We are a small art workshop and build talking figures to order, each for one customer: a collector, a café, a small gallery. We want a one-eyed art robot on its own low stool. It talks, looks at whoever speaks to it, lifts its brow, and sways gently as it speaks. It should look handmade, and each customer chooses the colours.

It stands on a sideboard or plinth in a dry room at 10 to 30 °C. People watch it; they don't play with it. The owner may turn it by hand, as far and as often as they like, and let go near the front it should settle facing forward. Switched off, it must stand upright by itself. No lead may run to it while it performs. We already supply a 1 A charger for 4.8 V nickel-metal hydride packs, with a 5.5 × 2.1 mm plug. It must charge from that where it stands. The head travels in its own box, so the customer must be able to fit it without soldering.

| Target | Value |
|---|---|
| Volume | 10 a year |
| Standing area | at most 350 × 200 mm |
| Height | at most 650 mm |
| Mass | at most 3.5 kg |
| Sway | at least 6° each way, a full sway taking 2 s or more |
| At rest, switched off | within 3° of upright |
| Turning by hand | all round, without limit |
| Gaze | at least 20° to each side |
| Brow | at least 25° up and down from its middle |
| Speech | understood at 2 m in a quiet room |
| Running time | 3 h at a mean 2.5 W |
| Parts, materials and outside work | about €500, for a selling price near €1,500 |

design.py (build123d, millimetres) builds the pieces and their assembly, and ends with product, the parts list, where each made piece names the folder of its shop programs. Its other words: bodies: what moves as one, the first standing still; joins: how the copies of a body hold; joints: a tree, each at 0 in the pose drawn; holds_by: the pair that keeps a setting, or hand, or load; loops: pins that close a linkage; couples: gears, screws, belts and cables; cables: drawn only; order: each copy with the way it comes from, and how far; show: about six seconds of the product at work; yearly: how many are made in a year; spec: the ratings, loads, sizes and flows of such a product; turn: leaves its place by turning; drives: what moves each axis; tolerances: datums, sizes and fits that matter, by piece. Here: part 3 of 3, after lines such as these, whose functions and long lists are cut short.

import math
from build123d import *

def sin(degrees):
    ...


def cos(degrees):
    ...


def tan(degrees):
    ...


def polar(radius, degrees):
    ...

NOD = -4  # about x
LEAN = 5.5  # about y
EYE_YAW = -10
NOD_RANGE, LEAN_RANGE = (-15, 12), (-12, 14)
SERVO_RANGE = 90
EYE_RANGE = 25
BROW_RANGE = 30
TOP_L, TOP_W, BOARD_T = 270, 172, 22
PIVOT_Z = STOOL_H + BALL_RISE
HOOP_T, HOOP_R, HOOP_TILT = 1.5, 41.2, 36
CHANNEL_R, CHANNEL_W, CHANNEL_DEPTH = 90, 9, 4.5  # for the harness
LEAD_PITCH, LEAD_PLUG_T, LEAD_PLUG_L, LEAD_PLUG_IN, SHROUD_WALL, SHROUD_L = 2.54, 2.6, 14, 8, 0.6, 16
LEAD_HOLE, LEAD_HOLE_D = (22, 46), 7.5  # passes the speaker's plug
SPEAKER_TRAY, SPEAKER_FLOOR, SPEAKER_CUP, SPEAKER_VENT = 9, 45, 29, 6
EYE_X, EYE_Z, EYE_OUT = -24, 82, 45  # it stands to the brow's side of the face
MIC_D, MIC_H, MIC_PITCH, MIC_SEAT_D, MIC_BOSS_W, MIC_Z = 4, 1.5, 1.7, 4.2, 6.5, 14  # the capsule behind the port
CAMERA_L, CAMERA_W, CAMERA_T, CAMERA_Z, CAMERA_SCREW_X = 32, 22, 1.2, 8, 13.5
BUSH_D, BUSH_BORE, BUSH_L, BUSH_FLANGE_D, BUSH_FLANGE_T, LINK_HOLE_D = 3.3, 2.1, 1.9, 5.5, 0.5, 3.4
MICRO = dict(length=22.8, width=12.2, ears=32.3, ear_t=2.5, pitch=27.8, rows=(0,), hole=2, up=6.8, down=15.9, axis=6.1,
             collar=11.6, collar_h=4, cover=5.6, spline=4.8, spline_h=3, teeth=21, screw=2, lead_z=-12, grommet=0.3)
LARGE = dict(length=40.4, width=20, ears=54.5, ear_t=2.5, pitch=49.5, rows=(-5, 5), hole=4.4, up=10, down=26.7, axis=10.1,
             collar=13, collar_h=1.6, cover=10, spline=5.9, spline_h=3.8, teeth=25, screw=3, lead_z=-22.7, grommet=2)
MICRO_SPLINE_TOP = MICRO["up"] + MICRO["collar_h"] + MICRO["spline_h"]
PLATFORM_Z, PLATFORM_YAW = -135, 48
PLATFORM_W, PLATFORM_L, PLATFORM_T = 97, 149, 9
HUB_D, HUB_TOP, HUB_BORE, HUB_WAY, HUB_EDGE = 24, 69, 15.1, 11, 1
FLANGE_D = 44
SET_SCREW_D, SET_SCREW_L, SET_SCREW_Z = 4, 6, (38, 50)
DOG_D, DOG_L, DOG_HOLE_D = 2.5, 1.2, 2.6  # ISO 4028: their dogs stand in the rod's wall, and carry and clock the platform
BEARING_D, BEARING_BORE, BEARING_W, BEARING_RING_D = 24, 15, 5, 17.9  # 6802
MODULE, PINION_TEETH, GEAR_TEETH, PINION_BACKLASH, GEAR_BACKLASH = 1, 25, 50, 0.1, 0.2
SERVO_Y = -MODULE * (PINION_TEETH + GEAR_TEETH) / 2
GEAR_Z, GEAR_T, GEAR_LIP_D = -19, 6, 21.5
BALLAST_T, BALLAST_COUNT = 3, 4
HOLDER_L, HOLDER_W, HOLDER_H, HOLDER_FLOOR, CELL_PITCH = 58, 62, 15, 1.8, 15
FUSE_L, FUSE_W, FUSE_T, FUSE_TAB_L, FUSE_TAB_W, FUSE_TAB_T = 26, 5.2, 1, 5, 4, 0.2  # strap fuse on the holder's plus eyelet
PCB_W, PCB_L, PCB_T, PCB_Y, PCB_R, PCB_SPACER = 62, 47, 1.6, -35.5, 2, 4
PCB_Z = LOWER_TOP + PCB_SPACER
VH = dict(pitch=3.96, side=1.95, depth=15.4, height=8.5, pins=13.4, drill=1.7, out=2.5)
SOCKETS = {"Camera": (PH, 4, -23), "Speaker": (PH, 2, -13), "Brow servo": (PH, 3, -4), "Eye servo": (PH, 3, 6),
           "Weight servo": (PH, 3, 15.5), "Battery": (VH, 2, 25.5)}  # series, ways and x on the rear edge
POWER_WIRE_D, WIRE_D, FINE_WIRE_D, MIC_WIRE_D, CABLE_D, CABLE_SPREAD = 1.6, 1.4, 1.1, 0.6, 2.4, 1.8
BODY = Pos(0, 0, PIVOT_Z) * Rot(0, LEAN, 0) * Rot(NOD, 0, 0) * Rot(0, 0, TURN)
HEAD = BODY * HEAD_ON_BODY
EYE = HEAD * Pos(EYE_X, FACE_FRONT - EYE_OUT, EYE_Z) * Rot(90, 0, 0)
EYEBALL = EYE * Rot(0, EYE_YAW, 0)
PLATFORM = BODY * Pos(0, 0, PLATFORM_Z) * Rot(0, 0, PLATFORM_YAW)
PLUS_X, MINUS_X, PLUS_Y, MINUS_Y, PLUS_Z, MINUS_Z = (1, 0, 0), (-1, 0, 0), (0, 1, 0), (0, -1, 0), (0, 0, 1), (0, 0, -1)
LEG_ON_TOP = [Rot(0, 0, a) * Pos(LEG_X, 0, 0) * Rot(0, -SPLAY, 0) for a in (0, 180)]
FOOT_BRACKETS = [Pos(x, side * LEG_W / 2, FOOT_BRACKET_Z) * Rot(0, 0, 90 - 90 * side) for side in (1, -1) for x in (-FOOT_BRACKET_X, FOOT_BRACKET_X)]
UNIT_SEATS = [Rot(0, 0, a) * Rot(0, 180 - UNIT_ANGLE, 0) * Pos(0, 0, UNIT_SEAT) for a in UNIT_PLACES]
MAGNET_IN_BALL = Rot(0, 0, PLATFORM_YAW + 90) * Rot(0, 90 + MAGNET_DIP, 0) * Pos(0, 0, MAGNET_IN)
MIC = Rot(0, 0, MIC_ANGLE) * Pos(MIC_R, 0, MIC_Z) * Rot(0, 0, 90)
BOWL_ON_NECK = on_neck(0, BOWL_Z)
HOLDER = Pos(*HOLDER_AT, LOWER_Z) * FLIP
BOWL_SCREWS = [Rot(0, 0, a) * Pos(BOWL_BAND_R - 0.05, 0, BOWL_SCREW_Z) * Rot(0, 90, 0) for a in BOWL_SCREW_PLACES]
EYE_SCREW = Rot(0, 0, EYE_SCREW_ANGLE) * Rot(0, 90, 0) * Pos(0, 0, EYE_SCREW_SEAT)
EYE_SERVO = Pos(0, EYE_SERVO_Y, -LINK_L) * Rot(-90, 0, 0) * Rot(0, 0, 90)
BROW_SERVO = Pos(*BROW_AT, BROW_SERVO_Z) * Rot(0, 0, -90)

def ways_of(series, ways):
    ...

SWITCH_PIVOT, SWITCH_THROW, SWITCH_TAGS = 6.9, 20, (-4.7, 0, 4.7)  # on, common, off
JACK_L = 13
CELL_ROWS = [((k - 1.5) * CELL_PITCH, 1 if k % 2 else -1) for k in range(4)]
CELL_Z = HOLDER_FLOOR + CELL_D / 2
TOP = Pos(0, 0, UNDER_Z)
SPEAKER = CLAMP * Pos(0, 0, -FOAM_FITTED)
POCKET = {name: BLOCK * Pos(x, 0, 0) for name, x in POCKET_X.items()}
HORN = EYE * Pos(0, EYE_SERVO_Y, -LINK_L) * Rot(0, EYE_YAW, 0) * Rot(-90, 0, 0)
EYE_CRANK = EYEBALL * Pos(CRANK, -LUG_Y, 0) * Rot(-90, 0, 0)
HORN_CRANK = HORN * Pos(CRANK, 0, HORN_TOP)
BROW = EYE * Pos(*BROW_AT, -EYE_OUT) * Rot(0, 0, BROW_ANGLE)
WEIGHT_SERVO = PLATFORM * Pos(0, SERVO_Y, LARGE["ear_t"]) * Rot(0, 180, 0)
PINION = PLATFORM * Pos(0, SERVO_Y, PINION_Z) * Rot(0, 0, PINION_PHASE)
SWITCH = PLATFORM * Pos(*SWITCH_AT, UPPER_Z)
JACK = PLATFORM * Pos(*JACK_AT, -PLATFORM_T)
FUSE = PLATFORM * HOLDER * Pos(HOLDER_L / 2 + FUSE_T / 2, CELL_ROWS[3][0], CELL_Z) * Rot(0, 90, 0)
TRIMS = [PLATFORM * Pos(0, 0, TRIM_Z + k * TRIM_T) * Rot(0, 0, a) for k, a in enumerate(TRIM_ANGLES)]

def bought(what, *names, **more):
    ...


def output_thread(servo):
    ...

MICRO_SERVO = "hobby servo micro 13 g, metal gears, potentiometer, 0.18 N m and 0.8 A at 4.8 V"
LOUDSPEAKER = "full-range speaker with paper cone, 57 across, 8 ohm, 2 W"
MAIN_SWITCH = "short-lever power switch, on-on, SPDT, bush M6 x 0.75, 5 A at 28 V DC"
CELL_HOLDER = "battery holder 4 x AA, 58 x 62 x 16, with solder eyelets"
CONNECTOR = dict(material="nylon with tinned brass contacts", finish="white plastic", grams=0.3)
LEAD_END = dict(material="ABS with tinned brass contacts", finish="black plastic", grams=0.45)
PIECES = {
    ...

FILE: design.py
    **bought("servo gear, brass, module 1, 25 teeth, bore for the 25-tooth spline", "Pinion", material="brass", finish="brass", grams=28.5),
    **bought(MICRO_SERVO, "Eye servo case", "Brow servo case", material="pa6, glass-filled", finish="black plastic", grams=12.7),
    **bought(MICRO_SERVO, "Eye servo output", "Brow servo output", material="brass", finish="brass", grams=0.7, threads=output_thread(MICRO)),
    **bought("servo horn, single arm, 21-tooth spline", "Eye servo horn", material="pom", finish="white plastic", grams=0.4),
    **bought(LOUDSPEAKER, "Speaker basket", material="zinc steel", finish="blackened steel", grams=49),
    **bought(LOUDSPEAKER, "Speaker cone", material="paper", finish="black", grams=1.2),
    **bought("camera module 32 x 22 with M12 lens, its own face-finding processor, microphone input and 3.3 V serial port, for 3.3 to 5 V, 1 W", "Camera module",
             material="epoxy board", finish="black plastic", grams=7),
    **bought("electret microphone, 4 across and 1.5 high, with two solder pads", "Microphone", material="aluminium", finish="black", grams=0.05),
    **bought(MAIN_SWITCH, "Main switch body", material="brass", finish="blackened steel", grams=3,
             threads=[{"male": True, "d": 6, "pitch": 0.75, "from": [0, 0, 0.5], "to": [0, 0, 9]}]),
    **bought(MAIN_SWITCH, "Main switch lever", material="brass", finish="chrome", grams=0.6),
    **bought("panel nut M6 x 0.75, 8 across flats", "Main switch nut", material="brass", finish="nickel", grams=0.4,
             threads=[{"male": False, "d": 6, "pitch": 0.75, "from": [0, 0, 0], "to": [0, 0, 2]}]),
    **bought("JACK 5.5x2.1", "Charging socket"),
    **bought("panel nut M8 x 1, 11 across flats", "Charging socket nut", material="brass", finish="nickel", grams=0.9,
             threads=[{"male": False, "d": 8, "pitch": 1, "from": [0, 0, 0], "to": [0, 0, 2]}]),
    **bought("resettable strap fuse for cell packs, PTC, insulated, holds 2.1 A, trips at 4.7 A, 16 V", "Fuse", material="nickel strip", finish="nickel", grams=0.4),
    **bought(CELL_HOLDER, "Cell holder", material="black plastic", finish="black plastic", grams=13),
    **bought(CELL_HOLDER, "Minus contact", "Cell bridge", material="spring steel, nickel plated", finish="nickel", grams=0.7, flexible=True),
    **bought(CELL_HOLDER, "Plus contact", material="spring steel, nickel plated", finish="nickel", grams=0.3),
    **bought("JST PH header, side entry, 4 ways, 2 A", "Camera socket", **CONNECTOR),
    **bought("JST PH header, side entry, 3 ways, 2 A", "Servo socket", **CONNECTOR),
    **bought("JST PH header, side entry, 2 ways, 2 A", "Speaker socket", **CONNECTOR),
    **bought("JST VH header, side entry, 2 ways, 7 A", "Battery socket", **CONNECTOR),
    **bought("JST PH crimp housing, 4 ways, 2 A", "Camera plug", **CONNECTOR),
    **bought("JST PH crimp housing, 3 ways, 2 A", "Servo plug", **CONNECTOR),
    **bought("JST PH crimp housing, 2 ways, 2 A", "Speaker plug", **CONNECTOR),
    **bought("JST VH crimp housing, 2 ways, 7 A", "Battery plug", **CONNECTOR),
    **bought("keyed lead socket, 2.54 pitch, 4 ways, 3 A", "Camera lead socket", **LEAD_END),
    **bought("keyed lead socket, 2.54 pitch, 3 ways, 3 A", "Servo lead socket", **LEAD_END),
    **bought("keyed lead socket, 2.54 pitch, 2 ways, 3 A", "Speaker lead socket", **LEAD_END),
    **bought("keyed lead plug, 2.54 pitch, 4 ways, 3 A", "Camera lead plug", **LEAD_END),
    **bought("keyed lead plug, 2.54 pitch, 3 ways, 3 A", "Servo lead plug", **LEAD_END),
    **bought("keyed lead plug, 2.54 pitch, 2 ways, 3 A", "Speaker lead plug", **LEAD_END),
    **bought("split push-in cable grommet for an 11 mm bore", "Grommet", material="rubber", finish="black rubber", grams=0.2),
    **bought("NiMH cell, size AA, 1.2 V 2 Ah", "Cell", material="steel", finish="dark grey plastic", grams=27),
    **bought("BEARING 6802", "Gear bearing inner ring", "Gear bearing outer ring"),
    **bought("shaft circlip DIN 471 15 x 1, groove 14.3 x 1.1", "Circlip", material="spring steel", finish="blackened steel", grams=0.7, flexible=True),
    **bought("aluminium round spacer M4 x 25, plain, outside 8", "Tray spacer", material="aluminium", finish="aluminium", grams=2.4),
    **bought("round spacer M3 x 4, bore 3.2, outside 6, nylon", "Board spacer", material="nylon", finish="white plastic", grams=0.1),
    **bought("shim ring 15 x 21 x 0.5, steel, DIN 988", "Ball collar", material="steel", finish="steel", grams=0.65),
    **bought("MAGNET 12x20", "Stool magnet", "Ball magnet"),
    **bought("large washer ISO 7093 M3", "Pinion washer", material="steel", finish="zinc steel", grams=0.35),
    **bought("TAPPING 2.9x16", "Ring screw", "Bracket screw", "Yoke screw", "Foot screw"),
    **bought("TAPPING 2.9x9.5", "Hoop screw", "Eyeball screw", "Weight servo screw"),
    **bought("TAPPING 2.9x22", "Ballast screw"),
    **bought("TAPPING 2x8", "Camera screw", "Eye servo screw", "Brow servo screw", "Bowl screw"),
    **bought("TAPPING 1.6x8", "Weight servo case screw"),  # they come in the servo
    **bought("WOOD 2.5x10", "Flange screw"),
    # Neck, link, horn, pinion, gear, weight and set screws go in with medium thread lock.
    **bought("ISO7045 M3x30", "Neck screw"),
    **bought("ISO7045 M3x12", "Pinion screw", "Board screw"),
    **bought("ISO7045 M2x6", "Link screw"),
    **bought("ISO7045 M2x4", "Horn screw"),
    **bought("ISO4762 M4x20", "Speaker bolt", finish="blackened steel"),
    **bought("ISO4762 M4x50", "Tray bolt", finish="zinc steel"),
    **bought("ISO10642 M3x8", "Holder screw"),
    **bought("ISO10642 M3x10", "Gear screw", "Weight screw"),
    **bought("set screw with dog point, ISO 4028 M4 x 6", "Hub set screw", material="steel", finish="blackened steel", grams=0.4,
             threads=[{"male": True, "d": SET_SCREW_D, "pitch": 0.7, "from": [0, 0, 0], "to": [0, 0, DOG_L - SET_SCREW_L]}]),
    **bought("ISO4026 M3x5", "Trim screw"),
    **bought("ISO4032 M2", "Link nut"),
    **bought("ISO4032 M3", "Neck nut", "Board nut", "Holder nut"),
    **bought("ISO10511 M4", "Speaker nut", "Tray nut"),
    **bought("ISO7089 M3", "Weight servo washer"),
    **bought("ISO7089 M4", "Speaker washer", "Tray washer"),
    **bought("ISO2338 3x12", "Neck dowel"),
    **bought("ISO2338 3x32", "Ball pin"),
    **bought("ISO2338 3x50", "Eye spindle"),
}


def copies(name, count):
    return [f"{name}-{k + 1}" for k in range(count)]


def one(*names):
    return [f"{name}-1" for name in names]


def xyz(vector):
    return [round(c, 4) for c in vector]


def point(frame, *where):
    return xyz((frame * Pos(*where or (0, 0, 0))).position)


def way(frame, *direction):
    return xyz((frame * Pos(*direction)).position - frame.position)


def hinge(name, on, moves, frame, axis, **more):
    return {"name": name, "type": "hinge", "on": on, "moves": moves, "at": point(frame), "axis": way(frame, *axis), **more}


def put(what, frame=None, direction=None, travel=None):
    step = {"put": [what] if isinstance(what, str) else what}
    return step if frame is None else {**step, "from": way(frame, *direction), "travel": travel}


def corners(frame, *points):
    return [(frame * Pos(*p)).position for p in points]


def lead(d, finish, turns, radius, beside=0, side=(0, 0, 1), body="pendulum", last=None):
    """A cable along straight runs with round bends; the wires of a flat lead lie beside its middle."""
    runs = [(b - a).normalized() for a, b in zip(turns, turns[1:])]
    slopes = [0] + [tan(a.get_angle(b) / 2) for a, b in zip(runs, runs[1:])] + [0]
    room = [(b - a).length / (slopes[k] + slopes[k + 1]) for k, (a, b) in enumerate(zip(turns, turns[1:]))]
    path = [(turns[0], runs[0])]
    for k in range(1, len(runs)):
        r, before, after = 0.98 * min(radius, room[k - 1], room[k]), runs[k - 1], runs[k]
        middle = (turns[k] + (after - before).normalized() * r * (math.hypot(1, slopes[k]) - 1), (before + after).normalized())
        path += [(turns[k] - before * r * slopes[k], before), middle, (turns[k] + after * r * slopes[k], after)] if slopes[k] > 0.2 else [middle]
    path.append((turns[-1], runs[-1]))
    through, side = [], Vector(*side)
    for place, heading in path:
        side = (side - heading * side.dot(heading)).normalized()
        through.append([body, xyz(place + side * beside), xyz(heading)])
    through[-1][0] = last or body
    return {"d": d, "finish": finish, "through": through}


def servo_lead(d, turns, radius, side):
    """Ground, supply and signal, side by side."""
    return [lead(d, finish, turns, radius, (k - 1) * d, side) for k, finish in enumerate(("#b8401c plastic", "#e8401c plastic", "#f47a2a plastic"))]


def plug_end(name, x=0):
    series = SOCKETS[name][0]
    return SOCKETS[name][2] + x, PCB_Y + PCB_L / 2 + series["out"], PCB_Z + PCB_T + series["height"] / 2


def up_the_rod(name, quarter, *loop):
    """From a plug on the board, through a loop that lets the tray down by 30 mm, up hub and rod, and round the bowl to its socket in the neck."""
    x, y = polar(CABLE_SPREAD * math.sqrt(2), quarter)
    below = (Rot(0, 0, -PLATFORM_YAW) * Pos(x, y)).position
    radius = CHANNEL_R - 0.4 + y
    sweep = [(x, BOWL_ON_NECK[0] + radius * sin(a), BOWL_ON_NECK[1] - radius * cos(a)) for a in range(15, 61, 15)]
    return (corners(PLATFORM, plug_end(name), *loop, (below.X, below.Y, loop[-1][2]))
            + corners(BODY, (x, y, BOWL_ON_NECK[1] - radius), *sweep) + corners(POCKET[name], (0, 0, -14), (0, 0, 0)))


def hairpin(x):
    return (x, -6, -29), (x, 1, -35), (x, 20.5, -35), (x, 20.5, -26)


def from_the_neck(name, rise):
    top = SHROUD_L - LEAD_PLUG_IN + LEAD_PLUG_L
    return corners(POCKET[name], (0, 0, top), (0, 0, top + rise))


MICRO_LEAD = (MICRO["axis"] + MICRO["grommet"], 0, MICRO["lead_z"])
HARNESS = [
    lead(CABLE_D, "black rubber", up_the_rod("Camera", 135, (-23, 3, -29.5), (-11, 17.5, -30.3), (0, 17.5, -30.3)), 9),
    lead(CABLE_D, "black rubber", up_the_rod("Speaker", 315, (-13, 14, -32.8), (3, 14, -32.8)), 9),
    *servo_lead(FINE_WIRE_D, up_the_rod("Brow servo", 225, *hairpin(-4)), 9, way(PLATFORM, *PLUS_X)),
    *servo_lead(FINE_WIRE_D, up_the_rod("Eye servo", 45, *hairpin(6)), 9, way(PLATFORM, *PLUS_X)),
]

HEAD_LEADS = [
    lead(CABLE_D, "black rubber", from_the_neck("Camera", 28) + corners(HEAD, (-14, 70, EYE_Z + 3))
         + corners(EYE, (10, 3, -22)) + corners(EYEBALL, (8, 3, -8), (8, 3, CAMERA_Z)), 9, last="eye"),
    lead(CABLE_D, "black rubber", from_the_neck("Speaker", 15) + corners(HEAD, (*LEAD_HOLE, 32), (*LEAD_HOLE, -22), (2, -6, -22))
         + corners(SPEAKER, (0, 21.5, -SPEAKER_TRAY - 0.9)), 9),
    *servo_lead(FINE_WIRE_D, from_the_neck("Brow servo", 23) + corners(HEAD, (-45, 62, 62), (-38, 18, 66))
                + corners(EYE * BROW_SERVO, MICRO_LEAD), 9, way(HEAD, *PLUS_Y)),
    *servo_lead(FINE_WIRE_D, from_the_neck("Eye servo", 32) + corners(HEAD, (EYE_X, 52, 49))
                + corners(EYE * EYE_SERVO, MICRO_LEAD), 9, way(HEAD, *PLUS_Y)),
]
MIC_LEADS = [lead(MIC_WIRE_D, finish, corners(EYEBALL * MIC, (x, 0, -0.2), (x, 0, -2.5), (x, 7.5, -2.5), (x, 7.5, CAMERA_Z + CAMERA_T - MIC_Z)), 3, body="eye")
             for x, finish in ((-MIC_PITCH / 2, "red plastic"), (MIC_PITCH / 2, "black plastic"))]
SERVO_LEAD = corners(WEIGHT_SERVO, (LARGE["axis"] + LARGE["grommet"], 0, LARGE["lead_z"])) + corners(
    PLATFORM, (-36, SERVO_Y, 26), (-58, -28, 6), (-58, 8, -28), (-47, 37, -47), (-20, 36, -49), (37.5, 36, -49),
    (37.5, -9, -49), (37.5, -9, -30.5), (33, 4.5, -30.5), (SOCKETS["Weight servo"][2], 4.5, -29), plug_end("Weight servo"))
ON_TAG, COMMON_TAG, OFF_TAG = corners(SWITCH, (SWITCH_TAGS[0], 0, -13.9), (SWITCH_TAGS[1], -1, -13), (SWITCH_TAGS[2], -1, -12))
MINUS_END = (HOLDER * Pos(HOLDER_L / 2 + 0.5, CELL_ROWS[0][0], CELL_Z)).position
PLUS_WAY, MINUS_WAY = ways_of(VH, 2)[::-1]
BATTERY_LEADS = [  # the three that run between tray and platform have loops that let the tray down by 30 mm
    lead(POWER_WIRE_D, "red plastic", corners(FUSE, (0, FUSE_TAB_L - FUSE_L, FUSE_TAB_T))
         + corners(PLATFORM, (34.5, -9, -55), (34.5, -33, -55), (34.5, -33, -44.5), (34.5, -15.5, -44.5), (34.5, -15.5, -25)) + [COMMON_TAG], 6),
    lead(POWER_WIRE_D, "red plastic", [ON_TAG] + corners(PLATFORM, (29.8, -6.5, -35.7), (29.8, 8.5, -35.7), (27.5, 8.5, -25), plug_end("Battery", PLUS_WAY)), 6),
    lead(POWER_WIRE_D, "black plastic", corners(PLATFORM, MINUS_END, (33, 17, MINUS_END.Z), (33, -11, MINUS_END.Z), (33, -11, -33), (33, 0, -33),
                                                (23.3, 0, -30), plug_end("Battery", MINUS_WAY)), 6),
    lead(WIRE_D, "red plastic", [OFF_TAG] + corners(PLATFORM, (39.2, -12, -24)) + corners(JACK, (1.5, 2.5, -JACK_L)), 6),
    lead(WIRE_D, "black plastic", corners(PLATFORM, MINUS_END, (37, 17, -54.5), (37.5, -33, -54.5), (37.5, -33, -44.5), (37, -19.5, -44.5))
         + corners(JACK, (2, -0.5, -JACK_L)), 6),
]

SOCKET_COPIES = one("Camera socket", "Speaker socket", "Battery socket") + copies("Servo socket", 3)
PLUG_COPIES = [name.replace("socket", "plug") for name in SOCKET_COPIES]
LEAD_SOCKETS = one("Camera lead socket", "Speaker lead socket") + copies("Servo lead socket", 2)
LEAD_PLUGS = [name.replace("socket", "plug") for name in LEAD_SOCKETS]
CONTACTS = one("Minus contact", "Plus contact") + copies("Cell bridge", 3)

product = {
    "name": "Talking one-eyed art robot",
    "yearly": 10,
    "pieces": PIECES,
    "bodies": {
        "stool": one("Stool top"),
        "pendulum": [
            *one("Pivot ball", "Ball magnet", "Ball collar", "Grommet", "Charging socket", "Charging socket nut", "Fuse",
                 "Rod", "Ball pin", "Stop sleeve", "Left neck cheek", "Right neck cheek", "Head bracket", "Shelf", "Face board",
                 "Plug block", "Back strip", "Bowl", "Speaker gasket", "Speaker basket", "Speaker cone", "Speaker clamp", "Eye yoke", "Servo carrier",
                 "Eye servo case", "Brow servo case", "Platform hub", "Platform", "Upper tray plate", "Lower tray plate", "Weight servo case",
                 "Gear bearing inner ring", "Circlip", "Main switch body", "Main switch nut", "Controller board", "Cell holder"),
            *[copy for name in ("Neck dowel", "Neck plate", "Bracket screw", "Speaker bolt", "Speaker washer", "Speaker nut", "Yoke screw", "Eye servo screw",
                                "Brow servo screw", "Hub set screw", "Tray spacer", "Tray bolt", "Tray nut", "Ballast screw", "Holder screw",
                                "Holder nut", "Bowl lug", "Bowl screw", "Trim weight", "Trim screw") for copy in copies(name, 2)],
            *[copy for name in ("Tray washer", "Weight servo screw", "Weight servo washer", "Board spacer", "Board screw", "Board nut", "Cell",
                                "Weight servo case screw") for copy in copies(name, 4)],
            *copies("Neck screw", 6), *copies("Neck nut", 6), *copies("Flange screw", 3), *copies("Ballast plate", BALLAST_COUNT),
            *SOCKET_COPIES, *PLUG_COPIES, *LEAD_SOCKETS, *LEAD_PLUGS, *CONTACTS],
        "pinion": one("Weight servo output", "Pinion", "Pinion washer", "Pinion screw"),
        "weight": one("Weight gear", "Gear bearing outer ring", "Weight arm", "Weight") + copies("Gear screw", 3) + copies("Weight screw", 2),
        "eye horn": one("Eye servo output", "Eye servo horn", "Horn screw") + ["Link bush-2", "Link screw-2", "Link nut-2"],
        "eye link": one("Eye link"),
        "eye": one("Eye spindle", "Eyeball back", "Eyeball front", "Eyeball screw", "Iris ring", "Pupil", "Camera module", "Microphone",
                   "Link bush", "Link screw", "Link nut") + copies("Camera screw", 2),
        "brow": one("Brow", "Brow servo output") + ["Horn screw-2"],
        "switch lever": one("Main switch lever"),
    },
    "joins": [
        *[[leg, "Stool top-1", "glue"] for leg in copies("Leg", 2)],
        *[[pad, leg, "glue"] for pad, leg in zip(copies("Foot pad", 2), copies("Leg", 2))],
        ["Stool magnet-1", "Stool top-1", "glue"],  # unlike poles face each other
        *[[unit, "Seat ring-1", "press"] for unit in copies("Transfer unit housing", 3)],  # their rims carry the load, and the ball shuts them in
        ["Pivot ball-1", "Rod-1", "glue"],
        ["Ball pin-1", "Pivot ball-1", "glue"],
        ["Ball magnet-1", "Pivot ball-1", "glue"],
        ["Ball collar-1", "Pivot ball-1", "glue"],
        ["Stop sleeve-1", "Rod-1", "press"],  # stretched on, until it drops on to its flat
        ["Grommet-1", "Platform hub-1", "press"],
        ["Neck plate-1", "Left neck cheek-1", "glue"],
        ["Neck plate-2", "Right neck cheek-1", "glue"],
        *[[dowel, "Left neck cheek-1", "glue"] for dowel in copies("Neck dowel", 2)],
        ["Face board-1", "Shelf-1", "glue"],
        ["Face board-1", "Head bracket-1", "glue"],
        ["Back strip-1", "Shelf-1", "glue"],
        ["Back strip-1", "Face board-1", "glue"],
        *[[lug, "Shelf-1", "glue"] for lug in copies("Bowl lug", 2)],
        *[[socket, "Plug block-1", "glue"] for socket in LEAD_SOCKETS],
        ["Iris ring-1", "Eyeball front-1", "glue"],
        ["Pupil-1", "Eyeball front-1", "glue"],
        ["Microphone-1", "Eyeball front-1", "glue"],
        ["Fuse-1", "Plus contact-1", "solder"],
        ["Fuse-1", "Cell holder-1", "glue"],
        ["Gear bearing outer ring-1", "Weight gear-1", "press"],  # a transition fit, shut in by the gear's lip and the arm
        *[[cell, "Cell holder-1", "snap"] for cell in copies("Cell", 4)],
        *[[socket, "Controller board-1", "solder"] for socket in SOCKET_COPIES],
        # Plugs are held by their contacts and pull out by hand
        *[[plug, socket, "press"] for plug, socket in zip(PLUG_COPIES + LEAD_PLUGS, SOCKET_COPIES + LEAD_SOCKETS)],
    ],
    "joints": [
        {"name": "sway", "type": "ball", "on": "stool", "moves": "pendulum", "at": [0, 0, PIVOT_Z], "axis": way(BODY, *PLUS_Z), "holds_by": "load",
         "range": {"tilt": [NOD - a for a in NOD_RANGE[::-1]], "lean": [LEAN - a for a in LEAN_RANGE[::-1]], "turn": [-180, 180]}},
        hinge("weight servo", "pendulum", "pinion", PINION, PLUS_Z, range=[-SERVO_RANGE, SERVO_RANGE]),
        hinge("weight swing", "pendulum", "weight", PLATFORM * Pos(0, 0, GEAR_Z + BEARING_W / 2), PLUS_Z),
        hinge("eye servo", "pendulum", "eye horn", HORN * Pos(0, 0, MICRO_SPLINE_TOP), PLUS_Z, range=[-EYE_RANGE - EYE_YAW, EYE_RANGE - EYE_YAW]),
        hinge("link pin", "eye horn", "eye link", HORN_CRANK * Pos(0, 0, BUSH_L / 2), PLUS_Z),
        hinge("eye", "pendulum", "eye", EYE, PLUS_Y),
        hinge("brow", "pendulum", "brow", BROW, PLUS_Z, range=[-BROW_RANGE, BROW_RANGE]),
        hinge("main switch", "pendulum", "switch lever", SWITCH * Pos(0, 0, SWITCH_PIVOT), PLUS_Y, range=[0, SWITCH_THROW],
              holds_by=one("Main switch body", "Main switch lever")),
    ],
    "loops": [{"between": ["eye link", "eye"], "at": point(EYE_CRANK, 0, 0, BUSH_L / 2), "axis": way(EYE, *PLUS_Y)}],
    "couples": [{"follows": "weight swing", "drive": "weight servo", "ratio": -PINION_TEETH / GEAR_TEETH, "between": one("Weight gear", "Pinion")}],
    "drives": [
        {"joint": "weight servo", "by": one("Weight servo case", "Weight servo output"), "rated": 0.35, "peak": 0.54, "speed": 300},
        {"joint": "eye servo", "by": one("Eye servo case", "Eye servo output"), "rated": 0.06, "peak": 0.18, "speed": 600},
        {"joint": "brow", "by": one("Brow servo case", "Brow servo output"), "rated": 0.06, "peak": 0.18, "speed": 600},
    ],
    # Rails: four NiMH cells give 4.8 V (5.7 V when fresh, 3.6 V when nearly spent with every servo stalled) and 3.6 A at peak, through the
    #   strap fuse on the holder's plus eyelet, the red lead and the 5 A main switch to J1, and by the black lead back. Switched off, the cells
    #   lie on the charging socket, for a NiMH charger of 1 A that ends the charge itself.
    #   The fuse passes the servos' starting peaks, and trips on a short at the far end of the thinnest lead.
    #   4.8 V behind the reverse guard: the servos. 4 V (3.5 V at the worst sag), 0.75 A at peak, from the step-down converter: player and camera.
    #   3.3 V, 30 mA, from the regulator: controller and gyro. The controller reads the cells, and at 4.4 V brings the weight to the middle, then rests the servos and shuts the 4 V off.
    # Weight servo: 1.2 A at stall, pulse from PA5, J2, its flat lead of three wires. It holds its own motor, driver and potentiometer.
    # Eye and brow servos: 0.8 A each at stall, pulses from PA4 and PA3, J3 and J4, two flat leads of three wires up the rod.
    # Speaker: 8 ohm on the player's bridge amplifier, 0.5 A at peak, J5, a black cable of two cores up the rod.
    # Camera: 0.25 A, second serial port, J6, a black cable of four cores up the rod. It finds faces and voices itself, and sends only their
    #   place and loudness. The microphone hangs on it by two wires. The gyro sits on the board.
    # The four leads up the rod end in sockets between the neck plates, where the head's own leads plug in.
    # No cable leaves the pendulum. The main switch cuts every drive; there is no brake, fan or other stop.
    "cables": [
        *HARNESS,
        *HEAD_LEADS,
        *MIC_LEADS,
        *servo_lead(WIRE_D, SERVO_LEAD, 40, way(PLATFORM, *PLUS_Y)),
        *BATTERY_LEADS,
    ],
    # Plug block and harness are wired and tested as one. Its four small plugs go down the rod one by one, the widest first, and its leads are laid
    # in the open neck; it comes out the same way. The stool stands on blocks while platform and tray go on.
    "order": [
        put("Stool top-1"),
        *[put(leg, place, MINUS_Z, 40) for leg, place in zip(copies("Leg", 2), LEG_ON_TOP)],
        put(copies("Foot pad", 2), TOP, MINUS_Z, 10),
        *[put(f"Foot bracket-{k + 1}", place, PLUS_Y, 20) for k, place in enumerate(FOOT_BRACKETS)],
        *[put([f"Foot screw-{2 * k + 1}", f"Foot screw-{2 * k + 2}"], place, PLUS_Y, 30) for k, place in enumerate(FOOT_BRACKETS)],
        put("Stool magnet-1", TOP, MINUS_Z, 25),
        {"group": "seat", "steps": [
            put("Seat ring-1"),
            *[put([f"Transfer unit housing-{k + 1}", f"Transfer unit ball-{k + 1}"], seat, MINUS_Z, 25) for k, seat in enumerate(UNIT_SEATS)]]},
        put("@seat", TOP, MINUS_Z, 30),
        put(copies("Ring screw", 3), TOP, MINUS_Z, 25),
        {"group": "spindle", "steps": [
            put("Left neck cheek-1"),
            put("Neck plate-1", BODY, MINUS_X, 10),
            put(copies("Neck screw", 4), BODY, MINUS_X, 35),
            put(copies("Neck dowel", 2), BODY, PLUS_X, 15),
            {"group": "rod", "steps": [
                put("Rod-1"),
                put("Pivot ball-1", BODY, MINUS_Z, 150),
                put("Ball pin-1", BODY, PLUS_Y, 40),
                put("Ball magnet-1", BODY * MAGNET_IN_BALL, PLUS_Z, 35),
                put("Ball collar-1", BODY, PLUS_Z, 80),
                put("Stop sleeve-1", BODY, MINUS_Z, 60)]},
            put("@rod", BODY, PLUS_X, 30),
            {"group": "neck sockets", "steps": [put("Plug block-1"), put(LEAD_SOCKETS, HEAD, PLUS_Z, 15)]},
            put("@neck sockets", BODY, PLUS_X, 35),
            {"group": "right cheek", "steps": [put("Right neck cheek-1"), put("Neck plate-2", BODY, PLUS_X, 10)]},
            put("@right cheek", BODY, PLUS_X, 25),
            put(copies("Neck nut", 4), BODY, PLUS_X, 10)]},
        put("@spindle", BODY, PLUS_Z, 120),
        {"put": ["Hoop-1"], "path": [[0, *polar(HOOP_R, 90 - HOOP_TILT)], [0, TOP_W / 2, 0]]},
        put(copies("Hoop screw", 2), TOP, PLUS_Z, 15),
        {"group": "platform", "steps": [
            put("Platform-1"),
            put("Platform hub-1", PLATFORM, MINUS_Z, 85),
            put(copies("Flange screw", 3), PLATFORM, MINUS_Z, 15),
            put("Upper tray plate-1", PLATFORM, MINUS_Z, 20),
            put(copies("Ballast plate", 1), PLATFORM, MINUS_Z, 15),
            *[put(plate, PLATFORM, MINUS_Z, 15) for plate in copies("Ballast plate", BALLAST_COUNT)[1:]],
            put(copies("Ballast screw", 2), PLATFORM, MINUS_Z, 30),
            put("Charging socket-1", PLATFORM, PLUS_Z, 25),
            put("Charging socket nut-1", PLATFORM, MINUS_Z, 15),
            put(one("Main switch body", "Main switch lever"), PLATFORM, MINUS_Z, 25),
            put("Main switch nut-1", PLATFORM, PLUS_Z, 25),
            {"group": "weight servo", "steps": [put(one("Weight servo case", "Weight servo output")), put(copies("Weight servo case screw", 4), PLATFORM, PLUS_Z, 12)]},
            put("@weight servo", PLATFORM, PLUS_Z, 25),
            put(copies("Weight servo washer", 4), PLATFORM, PLUS_Z, 15),
            put(copies("Weight servo screw", 4), PLATFORM, PLUS_Z, 15),
            {"group": "swing", "steps": [
                put("Weight arm-1"),
                put("Weight-1", PLATFORM, MINUS_Z, 15),
                put(copies("Weight screw", 2), PLATFORM, PLUS_Z, 15),
                {"group": "gear", "steps": [
                    put("Weight gear-1"),
                    put(one("Gear bearing inner ring", "Gear bearing outer ring"), PLATFORM, MINUS_Z, 10)]},
                put("@gear", PLATFORM, PLUS_Z, 15),
                put(copies("Gear screw", 3), PLATFORM, PLUS_Z, 15)]},
            put("@swing", PLATFORM, MINUS_Z, 20),
            put("Circlip-1", PLATFORM, MINUS_Z, 10),
            put("Pinion-1", PLATFORM, MINUS_Z, 15),
            put("Pinion washer-1", PLATFORM, MINUS_Z, 10),
            put("Pinion screw-1", PLATFORM, MINUS_Z, 20),
            *[put(trim, PLATFORM, PLUS_Z, 20) for trim in copies("Trim weight", 2)],
            *[put(screw, place, MINUS_X, 10) for screw, place in zip(copies("Trim screw", 2), TRIMS)]]},
        put("@platform", PLATFORM, MINUS_Z, 45),
        put(copies("Hub set screw", 2), BODY, PLUS_Y, 10),
        put("Grommet-1", PLATFORM, MINUS_Z, 10),
        {"group": "tray", "steps": [
            put("Lower tray plate-1"),
            put(copies("Board screw", 4), PLATFORM, MINUS_Z, 20),
            put(["Cell holder-1", *CONTACTS], PLATFORM, MINUS_Z, 10),
            put("Fuse-1", PLATFORM, PLUS_X, 10),
            put(copies("Holder screw", 2), PLATFORM, MINUS_Z, 25),
            put(copies("Holder nut", 2), PLATFORM, PLUS_Z, 10),
            put(copies("Board spacer", 4), PLATFORM, PLUS_Z, 15),
            {"group": "controller", "steps": [put("Controller board-1"), put(SOCKET_COPIES, PLATFORM, PLUS_Z, 10)]},
            put("@controller", PLATFORM, PLUS_Z, 15),
            put(copies("Board nut", 4), PLATFORM, PLUS_Z, 10),
            put(PLUG_COPIES, PLATFORM, PLUS_Y, 15),
            put(copies("Tray washer", 2), PLATFORM, MINUS_Z, 10),
            put(copies("Tray bolt", 2), PLATFORM, MINUS_Z, 55),
            put(copies("Tray spacer", 2), PLATFORM, PLUS_Z, 50)]},
        put("@tray", PLATFORM, MINUS_Z, 30),
        put(copies("Tray washer", 4)[2:], PLATFORM, PLUS_Z, 12),
        put(copies("Tray nut", 2), PLATFORM, PLUS_Z, 12),
        put(copies("Cell", 4), PLATFORM, MINUS_Z, 20),
        {"group": "head", "steps": [
            put("Shelf-1"),
            put("Head bracket-1", HEAD, PLUS_Z, 10),
            put(copies("Bracket screw", 2), HEAD, MINUS_Z, 20),
            put(copies("Bowl lug", 2), HEAD, MINUS_Z, 10),
            put("Speaker gasket-1", HEAD, MINUS_Z, 10),
            put(one("Speaker basket", "Speaker cone"), HEAD, MINUS_Z, 10),
            put("Speaker clamp-1", HEAD, MINUS_Z, 25),
            put(copies("Speaker washer", 2), HEAD, PLUS_Z, 10),
            put(copies("Speaker bolt", 2), HEAD, PLUS_Z, 20),
            put(copies("Speaker nut", 2), HEAD, MINUS_Z, 10),
            {"group": "face", "steps": [
                put("Face board-1"),
                put("Eye yoke-1", EYE, PLUS_Z, 10),
                put("Servo carrier-1", EYE, MINUS_Z, 10),
                put(copies("Yoke screw", 2), EYE, MINUS_Z, 20),
                put(one("Eye servo case", "Eye servo output"), EYE, PLUS_X, 20),
                put(copies("Eye servo screw", 2), EYE, PLUS_Y, 10),
                put("Eye servo horn-1", EYE, PLUS_Y, 10),
                put("Horn screw-1", EYE, PLUS_Y, 10),
                put(one("Brow servo case", "Brow servo output"), EYE, MINUS_Z, 20),
                put(copies("Brow servo screw", 2), EYE, MINUS_Z, 10),
                put("Brow-1", EYE, PLUS_Z, 10),
                put("Horn screw-2", EYE, PLUS_Z, 30),
                put("Eyeball back-1", EYE, PLUS_Z, 40),
                put("Eye spindle-1", EYE, PLUS_Y, 40),
                put("Eye link-1", EYE, MINUS_Z, 90),
                put(copies("Link bush", 2), EYE, PLUS_Y, 5),
                put(copies("Link screw", 2), EYE, PLUS_Y, 10),
                put(copies("Link nut", 2), EYE, MINUS_Y, 6),
                {"group": "eye front", "steps": [
                    put("Eyeball front-1"),
                    put("Iris ring-1", EYEBALL, PLUS_Z, 10),
                    put("Pupil-1", EYEBALL, PLUS_Z, 10),
                    put("Microphone-1", EYEBALL, MINUS_Z, 25),
                    put("Camera module-1", EYEBALL, MINUS_Z, 30),
                    put(copies("Camera screw", 2), EYEBALL, MINUS_Z, 20)]},
                put("@eye front", EYEBALL, PLUS_Z, 20),
                put("Eyeball screw-1", EYEBALL * EYE_SCREW, PLUS_Z, 12)]},
            put("@face", HEAD, PLUS_Z, 25),
            put("Back strip-1", HEAD, PLUS_Z, 20),
            put("Bowl-1", HEAD, MINUS_Z, 30),
            *[put(screw, HEAD * place, PLUS_Z, 12) for screw, place in zip(copies("Bowl screw", 2), BOWL_SCREWS)]]},
        put("@head", HEAD, MINUS_Y, 110),
        put(copies("Neck screw", 6)[4:], BODY, MINUS_X, 35),
        put(copies("Neck nut", 6)[4:], BODY, PLUS_X, 10),
        put(LEAD_PLUGS, HEAD, PLUS_Z, 15),
    ],
    "show": [
        {"move": {"main switch": SWITCH_THROW, "sway.tilt": -2.5, "sway.lean": 4.5, "sway.turn": -1.5, "eye servo": 10, "brow": -20}, "seconds": 0.5},
        *[{"move": {"weight servo": servo, "sway.tilt": tilt, "sway.lean": lean, "sway.turn": turn, "eye servo": eye, "brow": brow}, "seconds": 1.15, "steady": True}
          for servo, tilt, lean, turn, eye, brow in ((-45, -7.5, 7, 1.5, 35, 25), (-90, -9, 7.5, 1.5, -15, -30), (0, -6.5, 7, 2, 30, 30), (90, 1, 0, -2.5, -10, -25))],
        {"move": {"sway.lean": -0.5, "sway.turn": -3, "eye servo": 0, "brow": 0}, "seconds": 0.9},
    ],
    "tolerances": {  # the two seats of the 6802 bearing, whose outer ring turns with the weight
        "Weight gear": {"general": "ISO 2768-mK", "datums": [[BEARING_D / 2 + 2, 0, 0], [BEARING_D / 2, 0, BEARING_W / 2]],
                        "features": [{"at": [BEARING_D / 2, 0, BEARING_W / 2], "size": [-0.021, 0], "ra": 0.8}]},  # M7
        "Platform hub": {"general": "ISO 2768-mK", "datums": [[FLANGE_D / 2 - 2, 0, -PLATFORM_T], [HUB_D / 2, 0, -PLATFORM_T / 2]],
                         "features": [{"at": [BEARING_BORE / 2, 0, GEAR_Z + BEARING_W / 2], "size": "h6", "ra": 0.8}]},
    },
    "spec": {"grams": 2800, "volts": 4.8, "watts": 2.5, "run_hours": 3},
}
